A rental firm hires out heavy handling robots and needs a precision speed reducer with its own output bearings for the main joints. Hirers overload the arms, trip emergency stops and wash them down. Between hires the firm's workshop opens each unit, replaces worn parts, resets it and sends it out again.

The reducer stands between a servo motor and the next arm link. The motor carries a central pinion (14 teeth, module 1.75, 20 degrees, profile shift +0.5) that must be able to enter from either side. The arm takes the stationary housing in a 284 mm bore, with 18 M12 screws on a 304 mm circle. The motor adapter has a 277 mm bore and closes the input side. The driven link has a 130 mm spigot, 18 M10 screws on a 186 mm circle and six M16 on 156 mm, at angles that the reducer may set; it covers and seals the output face. Cables run outside.

The maker is a drive works with general machining, gear cutting, heat treatment, grinding, presswork, sheet cutting and welding. It buys castings, forgings, mouldings, sintered parts, extrusions, bearings and seals.

| Need | Target or limit |
|---|---|
| Rated output | 3,136 N m at 15 rpm |
| Starting and stopping | 7,840 N m |
| Emergency stop, rare | 15,680 N m |
| Tilting moment on output | 7,000 N m |
| Pull on output | 19.6 kN |
| Reduction | 155 to 195 |
| Backlash at output | 1 arcmin at most |
| Life at rated output | 6,000 h |
| Space | 360 mm across, 140 mm long |
| Mass | 50 kg at most |
| Overhaul | opens and closes without re-machining |
| Volume | 2,000 a year |
| Factory cost | 1,500 euros at most |

## Design

**What the joint asks**

The emergency stop is five times the rating, so it sizes the load path. Backlash sizes the tolerances: 1 arcmin at a radius of 114.5 mm is only 0.033 mm. The pinion's free entry keeps the centre open.

**1. A cycloidal output stage behind a spur stage**

In a planetary output stage with three planets on a 100 mm radius, each planet takes 15,680 / (3 × 0.1) = 52 kN in an emergency stop, shared by only two meshes. A cycloidal disc spreads its load over some eight pins, so I choose that.

Forty pins stand on a 229 mm circle, and two 39-lobed discs orbit inside them with a throw of 2.2 mm. The pitch point lies at 40 × 2.2 = 88 mm, or 0.77 of the pin radius. Forty crank turns give one output turn. With 61-tooth gears on the 14-tooth pinion, the reduction is 1 + 61/14 × 40 = 175.3.

Two opposed discs cancel each other's centrifugal force; only a small couple remains. A third would add 17 mm and make the unit 142 mm long, over the limit.

**2. Three cranks round an open centre**

A single central crank would block the pinion, so the cranks stand at a radius of 66.5 mm. Each disc carries 1,568 N m at the rating. Per crank that is:

- a steady 1,568 / (3 × 0.0665) = 7.9 kN;
- a force turning with the crank, 1,568 / 0.088 / 3 = 5.9 kN, or 6.4 kN with its radial part.

The peak is about 14 kN. Two cranks would see 21 kN, and 107 kN in an emergency stop, against the roller set's static rating of 72 kN. Three see about 72 kN, which uses the whole rating.

The roller sets have 18 rollers of 8 × 14 mm on a 44 mm eccentric, and run directly in the disc's 60 mm bore. The swinging load averages about 11 kN for life. With a dynamic rating of 59 kN, (59/11)^(10/3) gives 270 million turns, or 7,500 h at 600 rpm.

**3. Output bearings inside the housing**

A slewing ring outside the M12 heads needs a bore of about 322 mm. With a 25 mm section it is 372 mm across, over the limit. Two thin angular contact bearings, 204 × 254 mm, fit inside the 277 mm pilot.

The ball rows are 56 mm apart, with 40 degree contact. Back to back, their pressure centres stand 250 mm apart, so the tilt puts 7,000 / 0.25 = 28 kN on each. Face to face they would stand 138 mm apart and take 51 kN. A ground spacer under the hold flange's lip sets the preload.

**4. A carrier that opens and returns to its place**

The output carrier has three solid posts through windows in the discs; the hold flange closes them. Half the torque crosses this joint. Six M16 screws at 319 N m give about 100 kN each. At a friction of 0.12 and a radius of 81.5 mm they hold 5.9 kN m, enough for the 3.9 kN m of a start alone; with the full tilt on top, the taper pins share the load. In an emergency stop three taper pins take the rest, about 11 kN each without tilt; their share with it has to be worked out.

Parallel dowels would need either play or a hard press. Taper pins seat without play and come out on their M10 puller threads. One stands 1.5 mm further out, so the flange fits in one position only. The price is that carrier and flange are a matched pair and are replaced together.

**5. Where the arcminute goes**

| Source | Arcmin |
|---|---|
| Lobes and pins | 0.24 |
| Roller sets, 0.003 mm play at 66.5 mm | 0.16 |
| Gear splines, divided by 40 | 0.21 |
| Spur mesh, divided by 40 | 0.18 |

The sum is 0.8 with every part at its true place; with scattered parts and picked pins I estimate 0.7 on average. The crank bearings' cups are pressed into their seats, since 0.01 mm of play there would add 0.5 arcmin.

Halving the grinding tolerances would cost money on every large part. To narrow them no further than the backlash needs, the pins come in nine grades of 0.002 mm, and each unit gets the grade that fits. The cost aim also settles that the spur gears' teeth are hobbed and not ground, because their errors are divided by 40. One disc drawing serves both positions: its lobes stand a quarter pitch off the crank bores, so turning it over gives the opposed disc.

**6. Crank timing**

All three gears must take the pinion with the cranks in phase. The tooth sum, 75, divides by three, so identical gears do. Each crank has one wide spline gap in line with its lower eccentric, and each gear one wide tooth that enters only there.

**7. Making**

- Case: ductile iron, sand-cast. This is cheaper than a forged steel ring. Bearing seats and pin seats are ground in one holding.
- Ring pins: 100Cr6, headed, hardened and centreless ground.
- Discs: 100Cr6, forged, milled and hardened; bores and lobes ground last.
- Carrier and hold flange: C45 forgings, machined, then reamed and ground as a pair.
- Cranks: 16MnCr5 bar, turned, hobbed, carburised below the neck and ground.
- Spur gears: 16MnCr5 forgings, broached, hobbed, carburised and quenched on a splined plug.
- Crank washers and cup shims: blanked spring steel. Preload spacer: laser-cut spring steel. Shims and spacer are ground to grade.
- Bought: main bearings, 32007 taper bearings, roller sets, circlips, snap rings, screws, taper pins, a 245 × 265 × 10 lip seal and an O-ring. Main bearings, roller sets, snap rings and lip seal are ordered for this size.

There are no cables or hoses. Grease goes in before the motor adapter closes the gear side.

**8. Assembly and overhaul**

1. Fit the lower circlips, shims and cups to the carrier, then the lower inner ring and its caged balls.
2. Put the lower rollers, washer and cone on each crank; stand the cranks in phase.
3. Press the lower outer ring into the case and lower the case over the balls.
4. Add the first disc, the upper rollers and the second disc, turned over.
5. Slide in the pins; add the upper washers and cones, outer ring and caged balls.
6. Put the spacer and inner ring on the hold flange, lower it, drive the taper pins and tighten the screws.
7. Press in the upper cups, measure, then fit the shims and circlips.
8. Fit snap rings and gears, then lip seal and O-ring.

Each main bearing ring is pressed on by itself, so no press force goes through the balls. Overhaul starts in reverse, but the upper outer ring offers a puller no edge: cranks and discs lift out through it, the pins then drop inwards, and it is pushed out at the pin seats. New shims and a new spacer reset the preloads.

**9. Check against the brief**

| Target | Verdict |
|---|---|
| 3,136 N m at 15 rpm; 7,840 N m | to be tested; carrier joint and roller sets carry both |
| 15,680 N m | to be tested; roller sets at their full 72 kN, taper bearings at about 52 kN, close to their static rating |
| Tilt 7,000 N m, pull 19.6 kN | to be tested; 28 kN per bearing from tilt, with the pull on top at the upper one; the rating needed for both together is still to be set |
| Reduction | met, 175.3 |
| Backlash | not yet met; about 0.7 arcmin on average, but some 0.3 more at the loosest spot, so many units will probably miss it there. The position zones of pin seats, lobes and eccentrics must be narrowed before release; how far has to be worked out from backlash measured round a full output turn, and the grinding will cost more |
| Life | to be tested; roller sets 7,500 h, taper bearings unproved: their life and the main bearings' must be calculated before release |
| Space | met, 325 mm across, 125 mm long |
| Connections | met: 284 and 277 mm pilots, M12 holes on 304 mm, 130 mm recess, M10 on 186 mm, M16 on 156 mm; the 54 mm centre passes the 29.75 mm pinion |
| Mass | met, about 44 kg |
| Overhaul | to be tested; puller threads, shims and spacer allow it, but the upper outer ring and the crank bearings' cones are hard to pull and need a tool that is yet to be designed |
| 2,000 a year | to be tested; the processes suit it, but grinding capacity must be proved |
| Cost | not costed, which must be done with the narrower grinding included; served by the cast case, graded pins, unground gear teeth and single disc drawing |

Weak spots: the emergency stop leaves the rollers no reserve for uneven sharing between the cranks, which has to be worked out and may call for larger sets; bare iron and steel faces must be oiled after a wash-down, and the output seal has a single lip, so wash-down is not yet met: an outside coating and a second lip aren't in the model yet; the wall between circlip groove and main bearing seat is about 3 mm, its stress in an emergency stop not yet calculated; and the backlash rests on position tolerances that are still too wide in the drawing, at 0.008 to 0.013 mm, and the narrower ones are to be proved on first units.

design.py (build123d, millimetres) builds the pieces and their assembly, and ends with product, the parts list, where each made piece names the folder of its shop programs. Its other words: bodies: what moves as one, the first standing still; joins: how the copies of a body hold; joints: a tree, each at 0 in the pose drawn; flexible: thin and springy; loops: pins that close a linkage; couples: gears, screws, belts and cables; order: each copy with the way it comes from, and how far; show: about six seconds of the product at work; stands: false if it is held, hung or bolted down; mounted: what a wall, door or bench holds; part_of: the larger machine; yearly: how many are made in a year; spec: the ratings, loads, sizes and flows of such a product; tolerances: datums, sizes and fits that matter, by piece.

FILE: design.py
"""RV cycloidal reducer, 3136 N m frame: three crankshafts, two discs, forty pins, output bearings built in."""
import cmath
from bisect import bisect
from itertools import accumulate
from math import acos, copysign, cos, degrees, dist, pi, radians, sin, tan

from build123d import *


CHAMFER = 0.5  # lead-in and edge break
PRESS = 0.02  # interference of bearing rings
UNDERCUT_L, UNDERCUT_DEPTH = 2, 0.3  # the grinding wheel's run-out at a shoulder
UP = (Align.CENTER, Align.CENTER, Align.MIN)

# Cycloidal stage
PINS = 40
LOBES = PINS - 1
PIN_CIRCLE_R = 114.5
PIN_SEAT_D = 10  # H5, ground in one holding with the bearing seats
PIN_D = PIN_SEAT_D - 0.01  # the grade for seats, lobes and throws at their true places
PIN_MIDDLE_D, PIN_GRADES, PIN_GRADE_STEP = 9.984, 9, 0.002  # 9.976 to 9.992: a unit takes forty of the smallest grade that touches at the tightest spot of a turn
MESH_W = 34  # between the case's bearing shoulders
PIN_L = MESH_W - 0.2
THROW = 2.2  # shortening factor 0.77
RELIEF_PIN, RELIEF_CIRCLE = 0.039, 0.05  # off the generating pin and its circle: 0.003 of play on the working flanks, 0.02 at root and tip
# Backlash at the output in arcmin, as drawn: ground mesh 0.24, picked rollers 0.16, spline 0.21, spur stage 0.18, together 0.8
# With the position zones and picked pins, a lot averages 0.7; a unit that measures over 1 is matched again
ROOT_ARC, TIP_ARC = 0.03, 0.05  # of a pitch to each side, over which root and tip are round
LOBE_PHASE = 90  # a quarter pitch, so that the same disc turned over is the opposed one
DISC_GAP = 0.1
DISC_T = (MESH_W - 3 * DISC_GAP) / 2
DISC_CENTRE_D = 54
WINDOW_GAP = 3  # round the posts: the throw and 0.8 more

# Main bearings, angular contact at 40 degrees, back to back
MAIN_BORE, MAIN_OD, MAIN_W, MAIN_RING_W = 204, 254, 24, 16
MAIN_SEAT_D, MAIN_HOUSING_D = MAIN_BORE + PRESS, MAIN_OD - PRESS
BALLS, BALL_D, BALL_CIRCLE_R, BALL_Z = 42, 14.3, 115.5, 11
MAIN_FACE_D = 222  # of the inner ring's back face
MAIN_SHOULDER_D, MAIN_SHOULDER_Z = 225, 18.5  # of the inner ring: its track runs to 65 degrees, and the contact at full tilt to 60
MAIN_LIP_D = 233  # of the outer ring; it keeps the pins in
SPACER_GAP, SPACER_OD, SPACER_PLAY = 1.5, 221, 0.5
MAIN_PRELOAD = 0.04  # by which the spacer is thicker than its measured gap: about 16 kN
SPACER_T = SPACER_GAP + MAIN_PRELOAD  # the middle grade
SPACER_GRADES, SPACER_GRADE_STEP = 41, 0.01  # 1.34 to 1.74, for a gap that scatters by 0.19 each way

# Heights over the output face
SHOULDER_Z = 14
MESH_Z0 = SHOULDER_Z + MAIN_W
MESH_Z1 = MESH_Z0 + MESH_W
LIP_Z = MESH_Z1 + MAIN_W + SPACER_GAP
HOLD_TOP = 103.5

# Case
FLANGE_D, FLANGE_T, FLANGE_TOP = 325, 42, 70
FLANGE_BOTTOM = FLANGE_TOP - FLANGE_T
PILOT_D, CASE_TOP = 277, 93  # h7, centres the motor adapter
PILOT_LEAD = (1.5, 2.5)
ORING_BORE, ORING_CORD = 271.5, 3.5  # as stretched into its groove
ORING_Z, ORING_GROOVE_W = 78.5, 4.5
ORING_EDGE = 0.3  # both edges of the groove are broken, for the ring and the hand
LOW_PILOT_D, LOW_PILOT_Z = 284, 13.5  # h7
SKIRT_D, CASE_BOTTOM = 278, 5
CASE_BORE = 230
SEAL_OD, SEAL_W, SEAL_LEAD, SEAL_PRESS = 265, 10, 1.2, 0.4
BOLTS, BOLT_HOLE_D, BOLT_CIRCLE_R = 18, 13, 152  # M12 screws of the host, PCD 304
LIFT_ANGLES, LIFT_D, LIFT_DRILL, LIFT_DEPTH = (30, 210), 12, 10.2, 24
CASE_DOWEL_ANGLES, CASE_DOWEL_D = (50, 130), 10  # H8
MARK_W, MARK_IN_R, MARK_DEPTH, MARK_CORNER = 21, 149, 1, 3.5  # marking recess

# Output carrier and hold flange
CRANK_R = 66.5
CRANK_ANGLES = (0, 120, 240)
POST_ANGLES = (60, 180, 300)
CENTRE_D = 54  # passes the input pinion from either side
OUTPUT_D = 245  # h7, also the seal's land
OUTPUT_LEAD = (1, 2.5)
RECESS_D, RECESS_DEPTH = 130, 10  # H7
# The centre bore and the crank bores open into the output face: the host's flange shuts them, and is sealed on the land outside the holes.
M10_CIRCLE_R, M10_DRILL, M10_DEPTH, M10_DRILLED = 93, 8.5, 16, 20  # six under each post, PCD 186
M10_SPREADS = (6, 26, 37.5)  # to each side of a post, so that the host's socket heads clear each other
M16_CIRCLE_R, M16_SPREAD, M16_DRILL, M16_DEPTH, M16_DRILLED = 78, 16, 14, 29, 33  # two under each post, PCD 156
SCREW_D, SCREW_L, SCREW_HEAD_D, SCREW_KEY = 16, 35, 24, 14  # ISO 4762
SCREW_TAPPED, SCREW_DRILLED = 25, 29
SCREW_AT = (80, 15.5)  # along and across a post
SCREW_HOLE_D, COUNTERBORE_D, COUNTERBORE_DEPTH = 17.5, 28, 18
DOWEL_R = 58.5
DOWEL_SHIFTS = (1.5, 0, 0)  # one dowel stands further out, so that the hold flange goes back on only as it was ground
DOWEL_D, DOWEL_L, DOWEL_TAPER = 16, 40, 1 / 50  # ISO 8736, at its small end
DOWEL_THREAD, DOWEL_TAPPED, DOWEL_BORED = 10, 16, 25  # M10 for a puller
DOWEL_DRIVE = 0.5  # driven past hand-tight: 0.01 of interference, which lets go at about 15 kN
DOWEL_DEPTH, DOWEL_OVERRUN = 20, 2  # in the post; the reamed pilot runs on past the pin's lower end, and the taper past its upper one
DOWEL_DRILL, DOWEL_DRILLED = 15.75, 24  # then reamed 16 H7 through both halves, as the taper's pilot
DOWEL_MOUTH_D = 17
DOWEL_Z = MESH_Z1 - DOWEL_DEPTH
REAMED_Z = DOWEL_Z - DOWEL_OVERRUN
TAPER_Z0, TAPER_Z1 = DOWEL_Z + DOWEL_DRIVE, DOWEL_Z + DOWEL_L + DOWEL_OVERRUN  # the taper runs out into its pilot
POST_CORNER = 13  # round the screws and the dowel

# Crankshafts and their bearings
JOURNAL_D, CUP_D, TAPER_W, CUP_W = 35, 62, 18, 14  # ISO 355 bearing 32007
CUP_SEAT_D = CUP_D - PRESS  # the cups sit tight, since play in their seats would be backlash at the output
ECCENTRIC_D, ECCENTRIC_W = 44, MESH_W / 2
ROLLERS, ROLLER_D, ROLLER_L = 18, 8, 14  # 59 kN dynamic and 72 kN static, for 14 kN at the rating and 72 kN in shock
ROLLER_PLAY = 0.003  # across the bore: the sets come in grades of 0.001 on the roller, and are picked to each bore and eccentric
DISC_BORE = ECCENTRIC_D + 2 * ROLLER_D
WASHER_OD, WASHER_T = 54, 2
SHIM_BORE, SHIM_GAP = 52, 1
CRANK_PRELOAD = 0.04  # by which a crank's two shims are thicker than their measured gaps: about 3 kN
SHIM_T = SHIM_GAP + CRANK_PRELOAD / 2  # the middle grade
SHIM_GRADES, SHIM_GRADE_STEP = 39, 0.02  # 0.64 to 1.40, for gaps of 0.62 to 1.21
SEAT_PLAY = 0.3  # of washers and shims on their seats
CLIP_GROOVE_D, CLIP_GROOVE_W, CLIP_T = 65, 2.15, 2  # DIN 472 for a 62 bore
CONE_LOW, CONE_HIGH = MESH_Z0 - WASHER_T, MESH_Z1 + WASHER_T  # back faces of the cones
CRANK_BOTTOM, CRANK_TOP = CONE_LOW - TAPER_W, 125
CUP_TOP = CONE_HIGH + TAPER_W
JOURNAL_TOP = CUP_TOP - 2
CLIP_LOW, CLIP_HIGH = CRANK_BOTTOM - SHIM_GAP - CLIP_T, CUP_TOP + SHIM_GAP + CLIP_T  # the grooves' outer flanks, against which the cups press the circlips
JOURNAL_RELIEF_R = 0.5
WAIST_D, WAIST_W = 37, 2  # between the eccentrics, where the wheel runs out
NECK_D, NECK_TOP, NECK_FILLET = 28, 103, 1  # the hob runs out here
SPLINE_MODULE, SPLINE_TEETH, SPLINE_SHIFT, SPLINE_D = 1.5, 22, -0.2, 33
SPLINE_MINOR_D, SPLINE_PLAY = 31, 0.02  # in the gear
SLOT_W, SLOT_FLOOR_R = 3, 15.2  # timing slot: the wider spline gap over the lower eccentric, from which throws and teeth are clocked
KEY_W = SLOT_W - 0.1  # the gear's wider spline tooth, which enters no other gap
END_RECESS_D, END_RECESS_DEPTH = 22.5, 0.4  # guards the centre hole
CENTRE_HOLE_D = 4.5
CENTRE_HOLE_DEPTH = CENTRE_HOLE_D / 2 / tan(radians(30))
SNAP_BORE, SNAP_OD, SNAP_T, SNAP_GAP, SNAP_GROOVE_W = 31.3, 38.5, 1.5, 4, 1.6  # in the DIN 471 groove of a 33 shaft

# Spur gears. The host's pinion has 14 teeth shifted by +0.5, for a whole ratio of 1 + 61 / 14 x 40 = 175.3
MODULE, GEAR_TEETH, PRESSURE_ANGLE, BACKLASH = 1.75, 61, 20, 0.08
GEAR_D = MODULE * (GEAR_TEETH + 2)
GEAR_Z, GEAR_W = 105.5, 13.5
GEAR_RECESS_D, GEAR_RECESS = 93, 1
DIMPLE_R, DIMPLE_D, DIMPLE_DEPTH = 23.5, 5, 0.6  # timing mark
SNAP_LOW, SNAP_HIGH = GEAR_Z + GEAR_RECESS, GEAR_Z + GEAR_W - GEAR_RECESS  # the gear's hub faces

CARRIER_TURN = -76.5  # crank 1
CRANK_TURN = -90  # timing marks and lower eccentrics
BALL_TURN = -84.7
PIN_TURN = CARRIER_TURN + (CRANK_TURN - CARRIER_TURN - LOBE_PHASE) / PINS


def polar(r, angle):
    return (r * cos(radians(angle)), r * sin(radians(angle)))


def turned(point, angle):
    p = complex(*point) * cmath.rect(1, radians(angle))
    return (p.real, p.imag)


CRANK_SPOTS = [polar(CRANK_R, a) for a in CRANK_ANGLES]
SCREW_SPOTS = [turned((SCREW_AT[0], side * SCREW_AT[1]), a) for a in POST_ANGLES for side in (-1, 1)]
DOWEL_SPOTS = [polar(DOWEL_R + shift, a) for a, shift in zip(POST_ANGLES, DOWEL_SHIFTS)]
POST_CORNERS = [(DOWEL_R, 0), (SCREW_AT[0], -SCREW_AT[1]), SCREW_AT]
M10_SPOTS = [polar(M10_CIRCLE_R, a + side * spread) for a in POST_ANGLES for side in (-1, 1) for spread in M10_SPREADS[::side]]
M16_SPOTS = [polar(M16_CIRCLE_R, a + side * M16_SPREAD) for a in POST_ANGLES for side in (-1, 1)]
BOLT_SPOTS = [polar(BOLT_CIRCLE_R, k * 360 / BOLTS) for k in range(BOLTS)]
LIFT_SPOTS = [polar(BOLT_CIRCLE_R, a) for a in LIFT_ANGLES]
CASE_DOWEL_SPOTS = [polar(BOLT_CIRCLE_R, a) for a in CASE_DOWEL_ANGLES]
PIN_SPOTS = [polar(PIN_CIRCLE_R, PIN_TURN + k * 360 / PINS) for k in range(PINS)]


def section(points):
    """A half section (radius, height), to be revolved about z."""
    with BuildSketch(Plane.XZ) as sketch:
        with BuildLine():
            Polyline(*points, close=True)
        make_face()
    return sketch.sketch


def undercut(r, z, along, into):
    """From a seat of radius r to its shoulder at z. along: the way the seat runs from the shoulder; into: -1 on a shaft, 1 in a bore."""
    floor = r + into * UNDERCUT_DEPTH
    return [(r, z + along * UNDERCUT_L), (floor, z + along * UNDERCUT_L / 2), (floor, z)]


def hole_cutter(*steps, through=False):
    """A hole down from z = 0, chamfered at its mouth. Steps are (diameter, depth); it ends in a 140 degree point, or in a chamfer if it goes through."""
    points, top = [(0, 0), (steps[0][0] / 2 + CHAMFER, 0)], CHAMFER
    for d, depth in steps:
        points += [(d / 2, -top), (d / 2, -depth)]
        top = depth
    r = points[-1][0]
    if through:
        points[-1:] = [(r, CHAMFER - top), (r + CHAMFER, -top), (0, -top)]
    else:
        points.append((0, -top - r * tan(radians(20))))
    return Solid.revolve(Face(Wire.make_polygon([(r, 0, z) for r, z in points])), 360, Axis.Z)


def cut_holes(spots, z, cutter, upward=False):
    with Locations(*[Location((x, y, z), (180 * upward, 0, 0)) for x, y in spots]):
        add(cutter, mode=Mode.SUBTRACT)


def taper_r(z):
    """The radius of the dowels' holes, one taper through hold flange and post."""
    return (DOWEL_D + (z - TAPER_Z0) * DOWEL_TAPER) / 2


def cut_dowel_holes(points):
    """Holes from their half section, at the three dowels."""
    cut_holes(DOWEL_SPOTS, 0, Solid.revolve(Face(Wire.make_polygon([(r, 0, z) for r, z in points])), 360, Axis.Z))


def post_outlines(grown=0):
    """The three posts, or the windows round them."""
    with BuildSketch() as sketch:
        for angle in POST_ANGLES:
            Polygon(*[turned(p, angle) for p in POST_CORNERS], align=None)
        offset(amount=POST_CORNER + grown, kind=Kind.ARC)
    return sketch.sketch


def half_tooth(r, module, teeth, shift, thinner):
    """Half the angle that an involute tooth takes up at radius r; under the base circle the flank is radial."""
    angle = radians(PRESSURE_ANGLE)
    rolled = acos(min(module * teeth / 2 * cos(angle) / r, 1))
    thickness = module * (pi / 2 + 2 * shift * tan(angle)) - thinner
    return degrees(thickness / (module * teeth) + tan(angle) - angle - tan(rolled) + rolled)


def tooth_gaps(module, teeth, shift, thinner):
    """All gaps of a hobbed wheel, with rounded roots; one lies on +x."""
    root, tip = module * (teeth / 2 + shift - 1.25), module * (teeth / 2 + shift + 1.1)
    rounding = 0.38 * module
    radii = [root + rounding + (tip - root - rounding) * k / 5 for k in range(6)]
    flank = [polar(r, 180 / teeth - half_tooth(r, module, teeth, shift, thinner)) for r in radii]
    foot = (root, flank[0][1] - rounding)
    with BuildSketch() as gap:
        with BuildLine():
            Spline(*flank)
            TangentArc(foot, flank[0], tangent=(0, 1))
            Line((root, 0), foot)
            Line(flank[-1], (flank[-1][0], 0))
            mirror(about=Plane.XZ)
        make_face()
    with BuildSketch() as gaps:
        with PolarLocations(0, teeth):
            add(gap.sketch)
    return gaps.sketch


def spline_bore_flanks():
    """Points along each involute flank of the gear's spline, in order round the bore; the wider tooth stands on +x, between the last flank and the first."""
    tip, root = SPLINE_MINOR_D / 2 - 0.1, SPLINE_D / 2 + 0.15
    radii = [tip + (root - tip) * k / 10 for k in range(11)]
    half = [(r, half_tooth(r, SPLINE_MODULE, SPLINE_TEETH, SPLINE_SHIFT, -2 * SPLINE_PLAY)) for r in radii]
    flanks = [[polar(r, side * a + (k + 0.5) * 360 / SPLINE_TEETH) for r, a in half[::-side]] for k in range(SPLINE_TEETH) for side in (-1, 1)]
    return [[(x, copysign(max(abs(y), KEY_W / 2), y) if x > 0 else y) for x, y in flank] for flank in flanks]


def lobe_point(u):
    """A point of the disc's flank, a shortened epicycloid offset by the pin; u counts lobes from a root."""
    t = (2 * pi * u - radians(LOBE_PHASE)) / LOBES
    wheel = cmath.rect(PIN_CIRCLE_R - RELIEF_CIRCLE, t)
    throw = cmath.rect(THROW, PINS * t + radians(LOBE_PHASE))
    normal = (wheel - PINS * throw) / abs(wheel - PINS * throw)
    p = wheel - throw - (PIN_SEAT_D / 2 - RELIEF_PIN) * normal
    return (p.real, p.imag)


def case_outside():
    """From the lower end up to the top face, without the O-ring groove."""
    pilot, skirt, low, flange = PILOT_D / 2, SKIRT_D / 2, LOW_PILOT_D / 2, FLANGE_D / 2
    return [(skirt - 1, CASE_BOTTOM), (skirt, CASE_BOTTOM + 1), (skirt, LOW_PILOT_Z - (low - skirt)), (low, LOW_PILOT_Z), (low, FLANGE_BOTTOM),
            (flange - CHAMFER, FLANGE_BOTTOM), (flange, FLANGE_BOTTOM + CHAMFER), (flange, FLANGE_TOP - CHAMFER), (flange - CHAMFER, FLANGE_TOP),
            (pilot, FLANGE_TOP), (pilot, CASE_TOP - PILOT_LEAD[1]), (pilot - PILOT_LEAD[0], CASE_TOP)]


def case_inside():
    """From the top face down to the lower end."""
    seat, bore, seal, seal_top = MAIN_HOUSING_D / 2, CASE_BORE / 2, SEAL_OD / 2, CASE_BOTTOM + SEAL_W
    return [(seat + CHAMFER, CASE_TOP), (seat, CASE_TOP - CHAMFER), *undercut(seat, MESH_Z1, 1, 1), (bore, MESH_Z1), (bore, MESH_Z0),
            *undercut(seat, MESH_Z0, -1, 1)[::-1], (seat, seal_top + CHAMFER), (seat + CHAMFER, seal_top), (seal, seal_top), (seal, CASE_BOTTOM + SEAL_LEAD), (seal + CHAMFER, CASE_BOTTOM)]


def make_case():
    with BuildPart() as case:
        revolve(section(case_outside() + case_inside()), Axis.Z)
        with BuildSketch(Plane.XZ):
            with Locations((ORING_BORE / 2, ORING_Z)):
                Rectangle(ORING_CORD, ORING_GROOVE_W, align=Align.MIN)
        revolve(axis=Axis.Z, mode=Mode.SUBTRACT)
        groove = case.edges().filter_by(GeomType.CIRCLE).filter_by_position(Axis.Z, ORING_Z - 0.1, ORING_Z + ORING_GROOVE_W + 0.1)
        chamfer(groove.filter_by(lambda edge: abs(edge.radius - PILOT_D / 2) < 0.01), ORING_EDGE)
        with BuildSketch(Plane.XY.offset(MESH_Z0)):
            with Locations(*PIN_SPOTS):
                Circle(PIN_SEAT_D / 2)
        extrude(amount=MESH_W, mode=Mode.SUBTRACT)
        cut_holes(BOLT_SPOTS, FLANGE_TOP, hole_cutter((BOLT_HOLE_D, FLANGE_T), through=True))
        cut_holes(CASE_DOWEL_SPOTS, FLANGE_TOP, hole_cutter((CASE_DOWEL_D, FLANGE_T), through=True))
        cut_holes(LIFT_SPOTS, FLANGE_TOP, hole_cutter((LIFT_D, LIFT_DEPTH), (LIFT_DRILL, FLANGE_T), through=True))
        with BuildSketch(Plane.XY.offset(FLANGE_TOP)):
            with Locations((0, -MARK_IN_R)):
                RectangleRounded(MARK_W, MARK_W, MARK_CORNER, align=(Align.CENTER, Align.MAX))
        extrude(amount=-MARK_DEPTH, mode=Mode.SUBTRACT)
    return case.part


def make_ring_pin():
    with BuildPart() as pin:
        Cylinder(PIN_D / 2, PIN_L, align=UP)
        chamfer(pin.edges().filter_by(GeomType.CIRCLE), CHAMFER)
    return pin.part


def lobe_steps(first, last, count):
    """Values of u that part the flank into equal lengths."""
    fine = [first + (last - first) * k / 4000 for k in range(4001)]
    run = [0, *accumulate(dist(lobe_point(a), lobe_point(b)) for a, b in zip(fine, fine[1:]))]
    return [fine[bisect(run, run[-1] * k / count) - 1] for k in range(count)] + [last]


def make_cycloidal_disc():
    with BuildLine() as lobe:
        ThreePointArc(*[lobe_point(u) for u in (-ROOT_ARC, 0, ROOT_ARC)])
        Spline(*[lobe_point(u) for u in lobe_steps(ROOT_ARC, 0.5 - TIP_ARC, 24)])
        ThreePointArc(*[lobe_point(u) for u in (0.5 - TIP_ARC, 0.5, 0.5 + TIP_ARC)])
        Spline(*[lobe_point(u) for u in lobe_steps(0.5 + TIP_ARC, 1 - ROOT_ARC, 24)])
    with BuildPart() as disc:
        with BuildSketch():
            add(Face(Wire([edge.rotate(Axis.Z, k * 360 / LOBES) for k in range(LOBES) for edge in lobe.edges()])))
            add(post_outlines(WINDOW_GAP), mode=Mode.SUBTRACT)
        extrude(amount=DISC_T)
        cut_holes([(0, 0)], DISC_T, hole_cutter((DISC_CENTRE_D, DISC_T), through=True))
        cut_holes(CRANK_SPOTS, DISC_T, hole_cutter((DISC_BORE, DISC_T), through=True))
    return disc.part


def clip_grooves(z):
    """Grooves for the circlips behind the three cups."""
    with Locations(*[(x, y, z) for x, y in CRANK_SPOTS]):
        Cylinder(CLIP_GROOVE_D / 2, CLIP_GROOVE_W, align=UP, mode=Mode.SUBTRACT)


def make_output_carrier():
    centre, recess, land, seat = CENTRE_D / 2, RECESS_D / 2, OUTPUT_D / 2, MAIN_SEAT_D / 2
    with BuildPart() as carrier:
        revolve(section([(recess + CHAMFER, 0), (land - OUTPUT_LEAD[0], 0), (land, OUTPUT_LEAD[1]), (land, SHOULDER_Z - CHAMFER), (land - CHAMFER, SHOULDER_Z),
                         *undercut(seat, SHOULDER_Z, 1, -1)[::-1], (seat, MESH_Z0 - CHAMFER), (seat - CHAMFER, MESH_Z0), (centre + CHAMFER, MESH_Z0), (centre, MESH_Z0 - CHAMFER),
                         (centre, RECESS_DEPTH + CHAMFER), (centre + CHAMFER, RECESS_DEPTH), (recess, RECESS_DEPTH), (recess, CHAMFER)]), Axis.Z)
        extrude(post_outlines().moved(Pos(0, 0, MESH_Z0)), amount=MESH_W)
        chamfer(carrier.edges().group_by(Axis.Z)[-1], CHAMFER)
        cut_holes(CRANK_SPOTS, MESH_Z0, hole_cutter((CUP_SEAT_D, MESH_Z0 + 1)))
        clip_grooves(CLIP_LOW)
        cut_holes(SCREW_SPOTS, MESH_Z1, hole_cutter((SCREW_D, SCREW_TAPPED), (M16_DRILL, SCREW_DRILLED)))
        cut_holes(DOWEL_SPOTS, MESH_Z1, hole_cutter((DOWEL_DRILL, DOWEL_DRILLED)))
        cut_dowel_holes([(0, MESH_Z1), (taper_r(MESH_Z1) + CHAMFER, MESH_Z1), *[(taper_r(z), z) for z in (MESH_Z1 - CHAMFER, TAPER_Z0)], (DOWEL_D / 2, REAMED_Z), (0, REAMED_Z)])
        cut_holes(M10_SPOTS, 0, hole_cutter((10, M10_DEPTH), (M10_DRILL, M10_DRILLED)), upward=True)
        cut_holes(M16_SPOTS, 0, hole_cutter((SCREW_D, M16_DEPTH), (M16_DRILL, M16_DRILLED)), upward=True)
    return carrier.part


def make_hold_flange():
    seat, lip, thick = MAIN_SEAT_D / 2, MAIN_FACE_D / 2, HOLD_TOP - MESH_Z1
    with BuildPart() as flange:
        revolve(section([(0, MESH_Z1), (seat - CHAMFER, MESH_Z1), (seat, MESH_Z1 + CHAMFER), *undercut(seat, LIP_Z, -1, -1), (lip - CHAMFER, LIP_Z),
                         (lip, LIP_Z + CHAMFER), (lip, HOLD_TOP - CHAMFER), (lip - CHAMFER, HOLD_TOP), (0, HOLD_TOP)]), Axis.Z)
        cut_holes([(0, 0)], HOLD_TOP, hole_cutter((CENTRE_D, thick), through=True))
        cut_holes(CRANK_SPOTS, HOLD_TOP, hole_cutter((CUP_SEAT_D, thick), through=True))
        clip_grooves(CLIP_HIGH - CLIP_GROOVE_W)
        cut_holes(SCREW_SPOTS, HOLD_TOP, hole_cutter((COUNTERBORE_D, COUNTERBORE_DEPTH), (SCREW_HOLE_D, thick), through=True))
        cut_holes(DOWEL_SPOTS, HOLD_TOP, hole_cutter((DOWEL_MOUTH_D, HOLD_TOP - TAPER_Z1)))
        cut_dowel_holes([(0, MESH_Z1), (taper_r(MESH_Z1) + CHAMFER, MESH_Z1), *[(taper_r(z), z) for z in (MESH_Z1 + CHAMFER, TAPER_Z1)], (0, TAPER_Z1)])
    return flange.part


def make_crankshaft():
    journal, race, neck, tip = (JOURNAL_D + PRESS) / 2, ECCENTRIC_D / 2, NECK_D / 2, SPLINE_D / 2
    with BuildPart() as crank:
        revolve(section([(0, CRANK_BOTTOM), (journal - CHAMFER, CRANK_BOTTOM), (journal, CRANK_BOTTOM + CHAMFER), (journal, JOURNAL_TOP - CHAMFER),
                         (journal - CHAMFER, JOURNAL_TOP), (neck, JOURNAL_TOP), (neck, NECK_TOP), (tip, NECK_TOP), (tip, CRANK_TOP - CHAMFER),
                         (tip - CHAMFER, CRANK_TOP), (END_RECESS_D / 2, CRANK_TOP), (END_RECESS_D / 2, CRANK_TOP - END_RECESS_DEPTH), (0, CRANK_TOP - END_RECESS_DEPTH)]), Axis.Z)
        fillet(crank.edges().filter_by(GeomType.CIRCLE).filter_by(lambda edge: abs(edge.radius - neck) < 0.01), NECK_FILLET)
        with BuildPart(mode=Mode.PRIVATE) as eccentric:
            revolve(section([(0, 0), (race - CHAMFER, 0), (race, CHAMFER), (race, ECCENTRIC_W), (0, ECCENTRIC_W)]), Axis.Z)
        with Locations(Location((THROW, 0, MESH_Z0)), Location((-THROW, 0, MESH_Z1), (180, 0, 0))):
            add(eccentric.part)
        extrude(tooth_gaps(SPLINE_MODULE, SPLINE_TEETH, SPLINE_SHIFT, 0).moved(Pos(0, 0, NECK_TOP)), amount=CRANK_TOP - NECK_TOP, dir=(0, 0, 1), mode=Mode.SUBTRACT)
        with Locations((SLOT_FLOOR_R, 0, NECK_TOP)):
            Box(tip, SLOT_W, CRANK_TOP - NECK_TOP, align=(Align.MIN, Align.CENTER, Align.MIN), mode=Mode.SUBTRACT)
        with BuildSketch(Plane.XZ):
            with Locations((SNAP_BORE / 2, SNAP_LOW - SNAP_GROOVE_W), (SNAP_BORE / 2, SNAP_HIGH)):
                Rectangle(SNAP_OD - SNAP_BORE, SNAP_GROOVE_W, align=Align.MIN)
            with Locations((journal - UNDERCUT_DEPTH, MESH_Z0 - JOURNAL_RELIEF_R), (journal - UNDERCUT_DEPTH, MESH_Z1 + JOURNAL_RELIEF_R)):
                SlotOverall(4 * JOURNAL_RELIEF_R, 2 * JOURNAL_RELIEF_R, align=(Align.MIN, Align.CENTER))
            with Locations((WAIST_D / 2, MESH_Z0 + ECCENTRIC_W)):
                SlotOverall(race, WAIST_W, align=(Align.MIN, Align.CENTER))
        revolve(axis=Axis.Z, mode=Mode.SUBTRACT)
        with Locations(Location((0, 0, CRANK_BOTTOM)), Location((0, 0, CRANK_TOP - END_RECESS_DEPTH), (180, 0, 0))):
            Cone(CENTRE_HOLE_D / 2, 0, CENTRE_HOLE_DEPTH, align=UP, mode=Mode.SUBTRACT)
    return crank.part


def make_spur_gear():
    rim, recess, web = GEAR_D / 2, GEAR_RECESS_D / 2, GEAR_W - GEAR_RECESS
    flanks = spline_bore_flanks()
    with BuildPart() as gear:
        revolve(section([(0, GEAR_RECESS), (recess - GEAR_RECESS, GEAR_RECESS), (recess, 0), (rim, 0), (rim, GEAR_W), (recess, GEAR_W), (recess - GEAR_RECESS, web), (0, web)]), Axis.Z)
        extrude(tooth_gaps(MODULE, GEAR_TEETH, 0, BACKLASH), amount=GEAR_W, dir=(0, 0, 1), mode=Mode.SUBTRACT)
        with BuildSketch():
            with BuildLine():
                for before, flank in zip(flanks, flanks[1:-1]):
                    Line(before[-1], flank[0])
                    Spline(*flank)
                Polyline(flanks[-2][-1], flanks[-1][0], flanks[-1][-1], flanks[0][0], flanks[0][-1])  # the wider tooth
            make_face()
            Circle(SPLINE_MINOR_D / 2)
        extrude(amount=GEAR_W, mode=Mode.SUBTRACT)
        with Locations((DIMPLE_R, 0, web - DIMPLE_DEPTH)):
            Cylinder(DIMPLE_D / 2, DIMPLE_DEPTH, align=UP, mode=Mode.SUBTRACT)
    return gear.part


def flat_ring(bore, outer, thickness):
    with BuildPart() as ring:
        with BuildSketch():
            Circle(outer / 2)
            Circle(bore / 2, mode=Mode.SUBTRACT)
        extrude(amount=thickness)
    return ring.part


def make_crank_washer():
    return flat_ring(JOURNAL_D + SEAT_PLAY, WASHER_OD, WASHER_T)


def make_cup_shim():
    return flat_ring(SHIM_BORE, CUP_D - SEAT_PLAY, SHIM_T)


def make_preload_spacer():
    return flat_ring(MAIN_BORE + SPACER_PLAY, SPACER_OD, SPACER_T)


# Bought parts. A main bearing stands on its outer ring's back face.
def ball_track():
    return Pos(0, 0, BALL_Z) * Torus(BALL_CIRCLE_R, BALL_D / 2 + 0.02, mode=Mode.PRIVATE)


def make_main_outer_ring():
    outer, lip, mouth = MAIN_OD / 2, MAIN_LIP_D / 2, BALL_CIRCLE_R + BALL_D / 2 + 0.05
    track = ball_track()
    with BuildPart() as ring:
        revolve(section([(lip, 0), (outer - 1, 0), (outer, 1), (outer, MAIN_RING_W - 1), (outer - 1, MAIN_RING_W), (mouth, MAIN_RING_W), (mouth, BALL_Z),
                         (lip + 2, BALL_Z), (lip + 2, 3), (lip, 1.5)]), Axis.Z)
        add(track, mode=Mode.SUBTRACT)
    return ring.part


def make_main_inner_ring():
    bore, face, shoulder, mouth, foot = MAIN_BORE / 2, MAIN_FACE_D / 2, MAIN_SHOULDER_D / 2, BALL_CIRCLE_R - BALL_D / 2 - 0.05, BALL_Z - 5
    track = ball_track()
    with BuildPart() as ring:
        revolve(section([(bore + 1, foot), (mouth, foot), (mouth, BALL_Z), (shoulder, BALL_Z), (shoulder, MAIN_SHOULDER_Z), (face, MAIN_SHOULDER_Z + shoulder - face),
                         (face, MAIN_W - CHAMFER), (face - CHAMFER, MAIN_W), (bore + 1, MAIN_W), (bore, MAIN_W - 1), (bore, foot + 1)]), Axis.Z)
        add(track, mode=Mode.SUBTRACT)
    return ring.part


def make_main_cage():
    band = [(-6.5, -7), (-2, -7), (6.5, 0), (6.5, 5.3), (-4, 5.3), (-4, 3), (-6.5, 0)]  # about a ball's centre
    with BuildPart() as cage:
        revolve(section([(BALL_CIRCLE_R + r, BALL_Z + z) for r, z in band]), Axis.Z)
        with Locations((0, 0, BALL_Z)):
            with PolarLocations(BALL_CIRCLE_R, BALLS, 180 / BALLS):
                Sphere(BALL_D / 2 + 0.1, mode=Mode.SUBTRACT)
    return cage.part


def make_main_ball():
    with BuildPart() as ball:
        Sphere(BALL_D / 2)
    return ball.part


# A tapered roller bearing stands on its cone's back face.
CUP_ANGLE, ROLLER_ANGLE, CUP_MOUTH_R = 16.8, 1.8, 29.5
TAPER_ROLLERS, TAPER_ROLLER_L = 21, 12
APEX_Z = TAPER_W - CUP_W + CUP_MOUTH_R / tan(radians(CUP_ANGLE))
ROLLER_FAR = CUP_MOUTH_R / sin(radians(CUP_ANGLE)) - 1  # from the apex to the rollers' large ends


def from_apex(distance, angle):
    return (distance * sin(radians(angle)), APEX_Z - distance * cos(radians(angle)))


def make_taper_cone():
    bore, far, near = JOURNAL_D / 2, ROLLER_FAR, ROLLER_FAR - TAPER_ROLLER_L
    middle, race = CUP_ANGLE - ROLLER_ANGLE, CUP_ANGLE - 2 * ROLLER_ANGLE + 0.1
    rib, nose = from_apex(far + 0.2, middle - 0.6), from_apex(near - 0.2, race + 0.5)
    with BuildPart() as cone:
        revolve(section([(bore + 1, 0), (rib[0], 0), rib, from_apex(far + 0.2, race), from_apex(near - 0.2, race), nose, (nose[0], TAPER_W),
                         (bore + CHAMFER, TAPER_W), (bore, TAPER_W - CHAMFER), (bore, 1)]), Axis.Z)
        with BuildPart(mode=Mode.PRIVATE) as roller:
            slope = tan(radians(ROLLER_ANGLE))
            Cone(far * slope - 0.02, near * slope - 0.02, TAPER_ROLLER_L, align=UP)
        r, z = from_apex(far, middle)
        with PolarLocations(r, TAPER_ROLLERS, 180 / TAPER_ROLLERS):
            add(roller.part.moved(Location((0, 0, z), (0, -middle, 0))))
        revolve(section([from_apex(far + 1.5, middle + 0.2), from_apex(far + 1.5, middle + 0.7), from_apex(near - 1.5, middle + 0.7), from_apex(near - 1.5, middle + 0.2)]), Axis.Z)
    return cone.part


def make_taper_cup():
    outer, front, back = CUP_D / 2, TAPER_W - CUP_W, CUP_MOUTH_R - CUP_W * tan(radians(CUP_ANGLE))
    with BuildPart() as cup:
        revolve(section([(CUP_MOUTH_R, front), (outer - 0.3, front), (outer, front + 0.3), (outer, TAPER_W - CHAMFER), (outer - CHAMFER, TAPER_W), (back, TAPER_W)]), Axis.Z)
    return cup.part


def make_roller_set():
    pitch, end = (ECCENTRIC_D + ROLLER_D) / 2, (ECCENTRIC_W - ROLLER_L) / 2
    with BuildPart() as rollers:
        revolve(section([(pitch - 2.5, 0.1), (pitch + 2.5, 0.1), (pitch + 2.5, ECCENTRIC_W - 0.1), (pitch - 2.5, ECCENTRIC_W - 0.1), (pitch - 2.5, ECCENTRIC_W - end + 0.2),
                         (pitch + 1, ECCENTRIC_W - end + 0.2), (pitch + 1, end - 0.2), (pitch - 2.5, end - 0.2)]), Axis.Z)
        with Locations((0, 0, end)):
            with PolarLocations(pitch - ROLLER_PLAY / 4, ROLLERS, 180 / ROLLERS):
                Cylinder(ROLLER_D / 2 - ROLLER_PLAY / 4, ROLLER_L, align=UP)
    return rollers.part


def make_bore_circlip():
    with BuildPart() as clip:
        with BuildSketch():
            Circle(CLIP_GROOVE_D / 2)
            with Locations((1.2, 0)):
                Circle(CLIP_GROOVE_D / 2 - 4.3, mode=Mode.SUBTRACT)
            eyes = [polar(CLIP_GROOVE_D / 2 - 4.2, side * 17) for side in (-1, 1)]
            with Locations(*eyes):
                Circle(3.3)
                Circle(1.25, mode=Mode.SUBTRACT)
            Polygon((0, 0), polar(CLIP_GROOVE_D, -12), polar(CLIP_GROOVE_D, 12), align=None, mode=Mode.SUBTRACT)
        extrude(amount=CLIP_T)
    return clip.part


def make_snap_ring():
    with BuildPart() as ring:
        with BuildSketch():
            Circle(SNAP_OD / 2)
            Circle(SNAP_BORE / 2, mode=Mode.SUBTRACT)
            Rectangle(SNAP_OD, SNAP_GAP, align=(Align.MIN, Align.CENTER), mode=Mode.SUBTRACT)
        extrude(amount=SNAP_T)
    return ring.part


def make_carrier_screw():
    r, head = SCREW_D / 2, SCREW_HEAD_D / 2
    with BuildPart() as screw:
        revolve(section([(0, -SCREW_L), (r - 0.6, -SCREW_L), (r, 0.6 - SCREW_L), (r, 0), (head, 0), (head, SCREW_D - 1.5), (head - 1.5, SCREW_D), (0, SCREW_D)]), Axis.Z)
        with BuildSketch(Plane.XY.offset(SCREW_D)):
            RegularPolygon(SCREW_KEY / 2, 6, major_radius=False)
        extrude(amount=-8.8, mode=Mode.SUBTRACT)
        with Locations(Location((0, 0, SCREW_D), (180, 0, 0))):
            Cone(0.6 * SCREW_KEY, 0, 0.4 * SCREW_KEY, align=UP, mode=Mode.SUBTRACT)
    return screw.part


def make_dowel():
    with BuildPart() as dowel:
        Cone(DOWEL_D / 2, (DOWEL_D + DOWEL_L * DOWEL_TAPER) / 2, DOWEL_L, align=UP)
        chamfer(dowel.edges().filter_by(GeomType.CIRCLE), DOWEL_D / 10)
        cut_holes([(0, 0)], DOWEL_L, hole_cutter((DOWEL_THREAD, DOWEL_TAPPED), (M10_DRILL, DOWEL_BORED)))
    return dowel.part


def make_lip_seal():
    land, outer = OUTPUT_D / 2, (SEAL_OD + SEAL_PRESS) / 2
    with BuildPart() as seal:
        revolve(section([(land + 1.5, 0), (outer, 0), (outer, SEAL_W - 1), (outer - 0.6, SEAL_W), (outer - 2.5, SEAL_W), (outer - 2.5, 2.5), (land + 3, 2.5), (land + 2.5, 4.5),
                         (land + 4, 5.5), (land + 4, 8), (land + 1.2, 8), (land - 0.2, 6.6), (land - 0.2, 6.2), (land + 1.5, 3)]), Axis.Z)
    return seal.part


def make_o_ring():
    with BuildPart() as ring:
        Torus((ORING_BORE + ORING_CORD) / 2, ORING_CORD / 2)
    return ring.part

# Where the moving parts stand
CRANK_AXES = [turned(p, CARRIER_TURN) for p in CRANK_SPOTS]
THROW_LOW, THROW_HIGH = polar(THROW, CRANK_TURN), polar(-THROW, CRANK_TURN)
BEDDED_PINS = [polar(PIN_CIRCLE_R + (PIN_SEAT_D - PIN_D) / 2, PIN_TURN + k * 360 / PINS) for k in range(PINS)]
OVER = Rot(180, 0, 0)

if __name__ == "__main__":
    on_carrier = Rot(0, 0, CARRIER_TURN)
    on_cranks = [Pos(x, y) * Rot(0, 0, CRANK_TURN) for x, y in CRANK_AXES]
    in_bores = [on_carrier * Rot(0, 0, a) * Pos(CRANK_R, 0) for a in CRANK_ANGLES]
    mains = [Pos(0, 0, MESH_Z0) * OVER, Pos(0, 0, MESH_Z1) * Rot(0, 0, BALL_TURN - 180 / BALLS)]
    tapers = [Pos(0, 0, CONE_LOW) * OVER, Pos(0, 0, CONE_HIGH)]
    ball_spots = [Pos(*polar(BALL_CIRCLE_R, (k + 0.5) * 360 / BALLS), BALL_Z) for k in range(BALLS)]
    pin, disc, crank, gear = make_ring_pin(), make_cycloidal_disc(), make_crankshaft(), make_spur_gear()
    washer, shim, cone, cup, rollers = make_crank_washer(), make_cup_shim(), make_taper_cone(), make_taper_cup(), make_roller_set()
    outer_ring, inner_ring, cage, ball = make_main_outer_ring(), make_main_inner_ring(), make_main_cage(), make_main_ball()
    circlip, snap_ring, screw, dowel = make_bore_circlip(), make_snap_ring(), make_carrier_screw(), make_dowel()
    assembly = Compound(children=[
        make_case(),  # Case-1
        *[Pos(x, y, MESH_Z0 + (MESH_W - PIN_L) / 2) * pin for x, y in BEDDED_PINS],  # Ring pin
        on_carrier * make_output_carrier(),  # Output carrier-1
        on_carrier * make_hold_flange(),  # Hold flange-1
        Pos(0, 0, LIP_Z - (SPACER_GAP + SPACER_T) / 2) * make_preload_spacer(),  # Preload spacer-1
        *[on_carrier * Pos(x, y, HOLD_TOP - COUNTERBORE_DEPTH) * screw for x, y in SCREW_SPOTS],  # Carrier screw
        *[on_carrier * Pos(x, y, DOWEL_Z) * dowel for x, y in DOWEL_SPOTS],  # Dowel
        *[place * outer_ring for place in mains],  # Main bearing outer ring
        *[place * inner_ring for place in mains],  # Main bearing inner ring
        *[place * cage for place in mains],  # Main bearing cage
        *[place * spot * ball for place in mains for spot in ball_spots],  # Main bearing ball
        Pos(*THROW_LOW, MESH_Z0 + DISC_GAP) * on_carrier * disc,  # Cycloidal disc-1
        Pos(*THROW_HIGH, MESH_Z1 - DISC_GAP) * on_carrier * OVER * disc,  # Cycloidal disc-2
        *[place * crank for place in on_cranks],  # Crankshaft
        *[place * Pos(0, 0, GEAR_Z) * gear for place in on_cranks],  # Spur gear
        *[place * Pos(0, 0, z) * snap_ring for z in (SNAP_LOW - SNAP_T, SNAP_HIGH) for place in on_cranks],  # Snap ring
        *[place * Pos(x, 0, z) * rollers for x, z in ((THROW, MESH_Z0), (-THROW, MESH_Z0 + ECCENTRIC_W)) for place in on_cranks],  # Eccentric roller bearing
        *[place * Pos(0, 0, z) * washer for z in (CONE_LOW, MESH_Z1) for place in on_cranks],  # Crank washer
        *[place * level * cone for level in tapers for place in on_cranks],  # Crank bearing cone
        *[place * level * cup for level in tapers for place in in_bores],  # Crank bearing cup
        *[place * Pos(0, 0, z) * shim for z in (CLIP_LOW + CLIP_T, CLIP_HIGH - CLIP_T - SHIM_T) for place in in_bores],  # Cup shim
        *[place * Pos(0, 0, z) * circlip for z in (CLIP_LOW, CLIP_HIGH - CLIP_T) for place in in_bores],  # Bore circlip
        Pos(0, 0, CASE_BOTTOM) * make_lip_seal(),  # Lip seal-1
        Pos(0, 0, ORING_Z + ORING_GROOVE_W / 2) * make_o_ring(),  # O-ring-1
    ])


def copies(piece, numbers):
    return [f"{piece}-{n}" for n in numbers]


def tapped(d, pitch, spots, z0, z1):
    return [{"male": False, "d": d, "pitch": pitch, "from": [x, y, z0], "to": [x, y, z1]} for x, y in spots]


def crank_parts(n):
    return [f"Crankshaft-{n}", f"Spur gear-{n}", *(f"{piece}-{k}" for piece in ("Snap ring", "Eccentric roller bearing", "Crank washer", "Crank bearing cone") for k in (n, n + 3))]


def caged_balls(n):
    return [f"Main bearing cage-{n}", *copies("Main bearing ball", range((n - 1) * BALLS + 1, n * BALLS + 1))]


def put(names, way, travel):
    return {"put": names, "from": [0, 0, way], "travel": travel}


def cup_tolerances(seat_z, groove_z):
    return [feature for x, y in CRANK_SPOTS for feature in ({"at": [x, y, seat_z], "d": CUP_SEAT_D, "size": "JS5", "position": 0.012, "ra": 0.8},
                                                            {"at": [x + (CUP_D + CLIP_GROOVE_D) / 4, y, groove_z], "place": 0.05})]


def dowel_wall(n, z):
    return [DOWEL_SPOTS[n][0] + taper_r(z), DOWEL_SPOTS[n][1], z]


def dowel_tolerances(z):
    return [{"at": dowel_wall(n, z), "position": 0.012, "ra": 0.8} for n in range(3)]


def eccentric_axis(n, throw, z):
    return [CRANK_AXES[n - 1][0] + throw[0], CRANK_AXES[n - 1][1] + throw[1], z]


Z_AXIS, THREE, LOWER, UPPER, SIX = [0, 0, 1], (1, 2, 3), (1, 2, 3), (4, 5, 6), range(1, 7)
DISCS = [("lower disc", THROW_LOW, MESH_Z0 + ECCENTRIC_W / 2), ("upper disc", THROW_HIGH, MESH_Z1 - ECCENTRIC_W / 2)]
SLOT_FLANK = ((SPLINE_MINOR_D + SPLINE_D) / 4, SLOT_W / 2)
# Main bearings, roller sets, snap rings and lip seal are no stock sizes: they are ordered for this frame, and named here by their sizes
MAIN_BEARING = "angular contact ball bearing 204x254x24, 40 degrees"
TAPER_BEARING = "tapered roller bearing 32007 35x62x18"
PAIRED = "ground pinned to its other half: each cup seat and the bearing seat in line with its mate within 0.005"
CASE_ZONE, DISC_ZONE, THROW_ZONE = 0.013, 0.011, 0.008  # diameters of the position zones, ground in one holding; the pins' grades take them up
RATED_NM, START_NM, THRUST_N = 3136, 7840, 19600

product = {
    "name": "RV cycloidal reducer, 3136 N m",
    "yearly": 2000,
    "pieces": {
        "Case": {"folder": "case", "material": "ductile iron", "finish": "steel"},
        "Ring pin": {"folder": "ring_pin", "material": "bearing steel 100Cr6", "finish": "steel"},
        "Cycloidal disc": {"folder": "cycloidal_disc", "material": "bearing steel 100Cr6", "finish": "steel"},
        "Output carrier": {"folder": "output_carrier", "material": "steel C45", "finish": "steel"},
        "Hold flange": {"folder": "hold_flange", "material": "steel C45", "finish": "steel"},
        "Crankshaft": {"folder": "crankshaft", "material": "case-hardening steel 16MnCr5", "finish": "steel"},
        "Spur gear": {"folder": "spur_gear", "material": "case-hardening steel 16MnCr5", "finish": "grey steel"},
        "Crank washer": {"folder": "crank_washer", "material": "spring steel", "finish": "steel"},
        "Cup shim": {"folder": "cup_shim", "material": "spring steel", "finish": "steel"},
        "Preload spacer": {"folder": "preload_spacer", "material": "spring steel", "finish": "steel"},
        "Main bearing outer ring": {"bought": MAIN_BEARING, "material": "bearing steel 100Cr6", "finish": "steel"},
        "Main bearing inner ring": {"bought": MAIN_BEARING, "material": "bearing steel 100Cr6", "finish": "steel"},
        "Main bearing cage": {"bought": MAIN_BEARING, "material": "PA6-GF30", "finish": "black plastic"},
        "Main bearing ball": {"bought": MAIN_BEARING, "material": "bearing steel 100Cr6", "finish": "chrome"},
        "Crank bearing cone": {"bought": TAPER_BEARING, "material": "bearing steel 100Cr6", "finish": "steel"},
        "Crank bearing cup": {"bought": TAPER_BEARING, "material": "bearing steel 100Cr6", "finish": "steel"},
        "Eccentric roller bearing": {"bought": "needle roller and cage bearing K44x60x17", "material": "bearing steel 100Cr6", "finish": "steel"},
        "Bore circlip": {"bought": "DIN 472 circlip 62x2", "material": "spring steel", "finish": "blackened steel", "flexible": True},
        "Snap ring": {"bought": "concentric snap ring for a 33 shaft, 31.3x38.5x1.5", "material": "spring steel", "finish": "blackened steel", "flexible": True},
        "Carrier screw": {"bought": "ISO4762 M16x35", "finish": "blackened steel"},  # class 12.9, 319 N m, with thread lock
        "Dowel": {"bought": "ISO 8736 taper pin with internal thread 16x40, type A, ground", "material": "steel C45", "finish": "blackened steel",
                  "threads": tapped(DOWEL_THREAD, 1.5, [(0, 0)], DOWEL_L, DOWEL_L - DOWEL_TAPPED)},
        "Lip seal": {"bought": "radial shaft seal 245x265x10 NBR", "material": "rubber NBR", "finish": "black rubber"},
        "O-ring": {"bought": "O-ring 270x3.5 NBR", "material": "rubber NBR", "finish": "black rubber"},
    },
    "bodies": {
        "case": ["Case-1"],
        "carrier": ["Output carrier-1", "Hold flange-1", "Preload spacer-1", *copies("Dowel", THREE), *copies("Main bearing inner ring", (1, 2)), *caged_balls(1), *caged_balls(2),
                    *(name for piece in ("Carrier screw", "Crank bearing cup", "Cup shim", "Bore circlip") for name in copies(piece, SIX))],
        **{f"crank {n}": crank_parts(n) for n in THREE},
        "lower disc": ["Cycloidal disc-1"],
        "upper disc": ["Cycloidal disc-2"],
    },
    "joins": [
        ["Lip seal-1", "Case-1", "press"],
        *[[f"Main bearing outer ring-{n}", "Case-1", "press"] for n in (1, 2)],
        ["Main bearing inner ring-1", "Output carrier-1", "press"],
        ["Main bearing inner ring-2", "Hold flange-1", "press"],
        *[[f"Dowel-{n}", half, "press"] for n in THREE for half in ("Output carrier-1", "Hold flange-1")],
        *[[f"{piece}-{k}", half, join] for piece, join in (("Bore circlip", "snap"), ("Crank bearing cup", "press"))
          for half, numbers in (("Output carrier-1", LOWER), ("Hold flange-1", UPPER)) for k in numbers],
        *[[f"Crank bearing cone-{k}", f"Crankshaft-{n}", "press"] for n in THREE for k in (n, n + 3)],
        *[[f"Snap ring-{k}", f"Crankshaft-{n}", "snap"] for n in THREE for k in (n, n + 3)],
    ],
    "joints": [
        {"name": "output", "type": "hinge", "on": "case", "moves": "carrier", "at": [0, 0, MESH_Z0 + ECCENTRIC_W], "axis": Z_AXIS},
        *[{"name": f"crank {n}", "type": "hinge", "on": "carrier", "moves": f"crank {n}", "at": [*CRANK_AXES[n - 1], MESH_Z0 + ECCENTRIC_W], "axis": Z_AXIS} for n in THREE],
        *[{"name": name, "type": "hinge", "on": "crank 1", "moves": name, "at": eccentric_axis(1, throw, z), "axis": Z_AXIS} for name, throw, z in DISCS],
    ],
    "loops": [{"between": [name, f"crank {n}"], "at": eccentric_axis(n, throw, z), "axis": Z_AXIS} for name, throw, z in DISCS for n in (2, 3)],
    "couples": [{"follows": "output", "drive": "crank 1", "ratio": -1 / PINS, "between": ["Cycloidal disc-1", "Ring pin-40"]}],
    # The main bearings come apart into rings and caged balls: each ring is pressed on an anvil, and no press force goes through the balls
    "order": [
        {"put": ["Output carrier-1"]},
        put(copies("Bore circlip", LOWER), -1, 40),
        put(copies("Cup shim", LOWER), 1, 70),
        put(copies("Crank bearing cup", LOWER), 1, 70),
        put(["Main bearing inner ring-1"], 1, 75),
        put(caged_balls(1), 1, 75),
        *[step for n in THREE for step in (
            {"group": f"crank {n}", "steps": [{"put": [f"Crankshaft-{n}"]}, put([f"Eccentric roller bearing-{n}"], -1, 45), put([f"Crank washer-{n}"], -1, 25), put([f"Crank bearing cone-{n}"], -1, 25)]},
            put([f"@crank {n}"], 1, 70))],
        {"group": "case", "steps": [{"put": ["Case-1"]}, put(["Main bearing outer ring-1"], -1, 45)]},
        put(["@case"], 1, 135),
        put(["Cycloidal disc-1"], 1, 100),
        put(copies("Eccentric roller bearing", UPPER), 1, 80),
        put(["Cycloidal disc-2"], 1, 80),
        put(copies("Ring pin", range(1, PINS + 1)), 1, 70),
        put(copies("Crank washer", UPPER), 1, 60),
        put(copies("Crank bearing cone", UPPER), 1, 60),
        put(["Main bearing outer ring-2"], 1, 60),
        put(caged_balls(2), 1, 60),
        {"group": "hold flange", "steps": [{"put": ["Hold flange-1"]}, put(["Preload spacer-1"], -1, 35), put(["Main bearing inner ring-2"], -1, 35)]},
        put(["@hold flange"], 1, 60),
        put(copies("Dowel", THREE), 1, 65),
        put(copies("Carrier screw", SIX), 1, 65),
        put(copies("Crank bearing cup", UPPER), 1, 55),
        put(copies("Cup shim", UPPER), 1, 40),
        put(copies("Bore circlip", UPPER), 1, 40),
        put(copies("Snap ring", LOWER), 1, 25),
        put(copies("Spur gear", THREE), 1, 25),
        put(copies("Snap ring", UPPER), 1, 10),
        put(["Lip seal-1"], -1, 30),
        put(["O-ring-1"], 1, 50),
    ],
    "show": [{"move": {"crank 1": -360}, "seconds": 2, "steady": True}, {"move": {"crank 1": -3600}, "seconds": 4, "steady": True}],
    "stands": False,
    "mounted": ["Case-1"],
    "part_of": "robot joint",
    "tolerances": {
        "Case": {"general": "ISO 2768-mK", "datums": [[*polar(BOLT_CIRCLE_R, 10), FLANGE_TOP], [MAIN_HOUSING_D / 2, 0, MESH_Z0 - 8]],
                 "features": [{"at": [MAIN_HOUSING_D / 2, 0, MESH_Z0 - 8], "size": "JS5", "ra": 0.8}, {"at": [MAIN_HOUSING_D / 2, 0, MESH_Z1 + 8], "size": "JS5", "position": CASE_ZONE, "ra": 0.8}]
                 + [{"at": [x, y, MESH_Z0 + MESH_W / 2], "d": PIN_SEAT_D, "size": "H5", "position": CASE_ZONE, "ra": 0.4} for x, y in PIN_SPOTS]
                 + [{"at": [PILOT_D / 2, 0, ORING_Z - 4], "size": "h7", "position": 0.03}, {"at": [LOW_PILOT_D / 2, 0, FLANGE_BOTTOM - 6], "size": "h7", "position": 0.03}]
                 + [{"at": [MAIN_HOUSING_D / 2 - 4, 0, z], "place": 0.02} for z in (MESH_Z0, MESH_Z1)]
                 + [{"at": [SEAL_OD / 2, 0, CASE_BOTTOM + SEAL_W / 2], "size": "H8"}, {"at": [ORING_BORE / 2, 0, ORING_Z + ORING_GROOVE_W / 2], "size": "h9"}]},
        "Ring pin": {"general": "ISO 2768-fH", "datums": [[0, 0, 0], [PIN_D / 2, 0, PIN_L / 2]],
                     "features": [{"at": [PIN_D / 2, 0, PIN_L / 2], "size": [-0.002, 0.002], "ra": 0.1}],
                     "notes": ["gauged and sorted into grades of 0.002; round and parallel within 0.001"]},
        "Output carrier": {"general": "ISO 2768-mK", "datums": [[-SCREW_AT[0], 0, MESH_Z1], [MAIN_SEAT_D / 2, 0, SHOULDER_Z + 10], dowel_wall(0, MESH_Z1 - 10)],
                           "features": [{"at": [MAIN_SEAT_D / 2, 0, SHOULDER_Z + 10], "size": "js5", "ra": 0.8}, {"at": [OUTPUT_D / 2, 0, SHOULDER_Z / 2], "size": "h7", "ra": 0.4},
                                        {"at": [-RECESS_D / 2, 0, RECESS_DEPTH / 2], "size": "H7"}, {"at": [-OUTPUT_D / 2 + 10, 0, 0], "place": 0.05},
                                        {"at": [-MAIN_SEAT_D / 2 + 4, 0, MESH_Z0], "place": 0.05}, {"at": [MAIN_SEAT_D / 2 + 5, 0, SHOULDER_Z], "place": 0.05},
                                        *cup_tolerances(CONE_LOW - 10, CLIP_LOW), *dowel_tolerances(MESH_Z1 - 10)], "notes": [PAIRED]},
        "Hold flange": {"general": "ISO 2768-mK", "datums": [[-MAIN_SEAT_D / 2 + 5, 0, MESH_Z1], [MAIN_SEAT_D / 2, 0, MESH_Z1 + 10], dowel_wall(0, MESH_Z1 + 10)],
                        "features": [{"at": [MAIN_SEAT_D / 2, 0, MESH_Z1 + 10], "size": "js5", "ra": 0.8}, {"at": [MAIN_SEAT_D / 2 + 5, 0, LIP_Z], "place": 0.02},
                                     *cup_tolerances(CONE_HIGH + 10, CLIP_HIGH), *dowel_tolerances(MESH_Z1 + 10)], "notes": [PAIRED]},
        "Cycloidal disc": {"general": "ISO 2768-fH", "datums": [[-DISC_CENTRE_D / 2 - 8, 0, 0], *[[x + DISC_BORE / 2, y, DISC_T / 2] for x, y in CRANK_SPOTS[:2]]],
                           "features": [{"at": [x, y, DISC_T / 2], "d": DISC_BORE, "size": "H5", "position": DISC_ZONE, "ra": 0.2} for x, y in CRANK_SPOTS]
                           + [{"at": [*lobe_point(k), DISC_T / 2], "position": DISC_ZONE, "ra": 0.4} for k in range(LOBES)]
                           + [{"at": [-DISC_CENTRE_D / 2 - 8, 0, DISC_T], "place": 0.02}],
                           "notes": [f"lobes to the three crank bores: each whole flank lies in a band of {DISC_ZONE}, for profile, pitch and run-out together; Ra 0.4"]},
        "Crankshaft": {"general": "ISO 2768-fH", "datums": [[JOURNAL_D / 2 + 4, 0, MESH_Z0], [(JOURNAL_D + PRESS) / 2, 0, CONE_LOW - 8], [*SLOT_FLANK, GEAR_Z + GEAR_W / 2]],
                       "features": [{"at": [(JOURNAL_D + PRESS) / 2, 0, z], "size": "js5", "ra": 0.4} for z in (CONE_LOW - 8, CONE_HIGH + 8)]
                       + [{"at": [side * (THROW + ECCENTRIC_D / 2), 0, z], "size": "h5", "position": THROW_ZONE, "ra": 0.2} for side, z in ((1, MESH_Z0 + 8), (-1, MESH_Z1 - 8))]
                       + [{"at": [-JOURNAL_D / 2 - 4, 0, MESH_Z1], "place": 0.05}],
                       "notes": ["spline to the lower eccentric within 0.05 degrees each way, at the timing slot; run-out of its flanks to the journals 0.015"]},
        "Spur gear": {"general": "ISO 2768-fH", "datums": [[-DIMPLE_R, 0, GEAR_RECESS], [-SPLINE_MINOR_D / 2, 0, GEAR_W / 2], [SLOT_FLANK[0], KEY_W / 2, GEAR_W / 2]],
                      "features": [{"at": [-DIMPLE_R, 0, GEAR_W - GEAR_RECESS], "place": 0.02}, {"at": [-GEAR_D / 2, 0, GEAR_W / 2], "size": "h9", "position": 0.05}],
                      "notes": ["after hardening, on a splined arbor: the gap at the timing mark within 0.02 each way at the pitch circle, run-out of the teeth 0.03",
                                "the spline takes a full-form go gauge by hand"]},
        "Preload spacer": {"general": "ISO 2768-mK", "datums": [[SPACER_OD / 2 - 4, 0, 0]], "features": [{"at": [SPACER_OD / 2 - 4, 0, SPACER_T], "place": 0.005}]},
        "Cup shim": {"general": "ISO 2768-mK", "datums": [[SHIM_BORE / 2 + 2, 0, 0]], "features": [{"at": [SHIM_BORE / 2 + 2, 0, SHIM_T], "place": 0.005}]},
        # The halves are screwed together to ream their dowel holes and grind the tapers, pinned for their bearing seats and cup seats, and stay a pair
        "together": [["Output carrier", "Hold flange"]],
    },
    "spec": {"size": [FLANGE_D, FLANGE_D, CRANK_TOP], "grams": 44000, "mates": [["Case-1", "PCD 304"], ["Output carrier-1", "PCD 186"]],
             "loads": [*({"joint": "output", "newton_metres": torque} for torque in (RATED_NM, START_NM)), {"on": "Output carrier-1", "newtons": THRUST_N, "way": [0, 0, -1]}]},
}
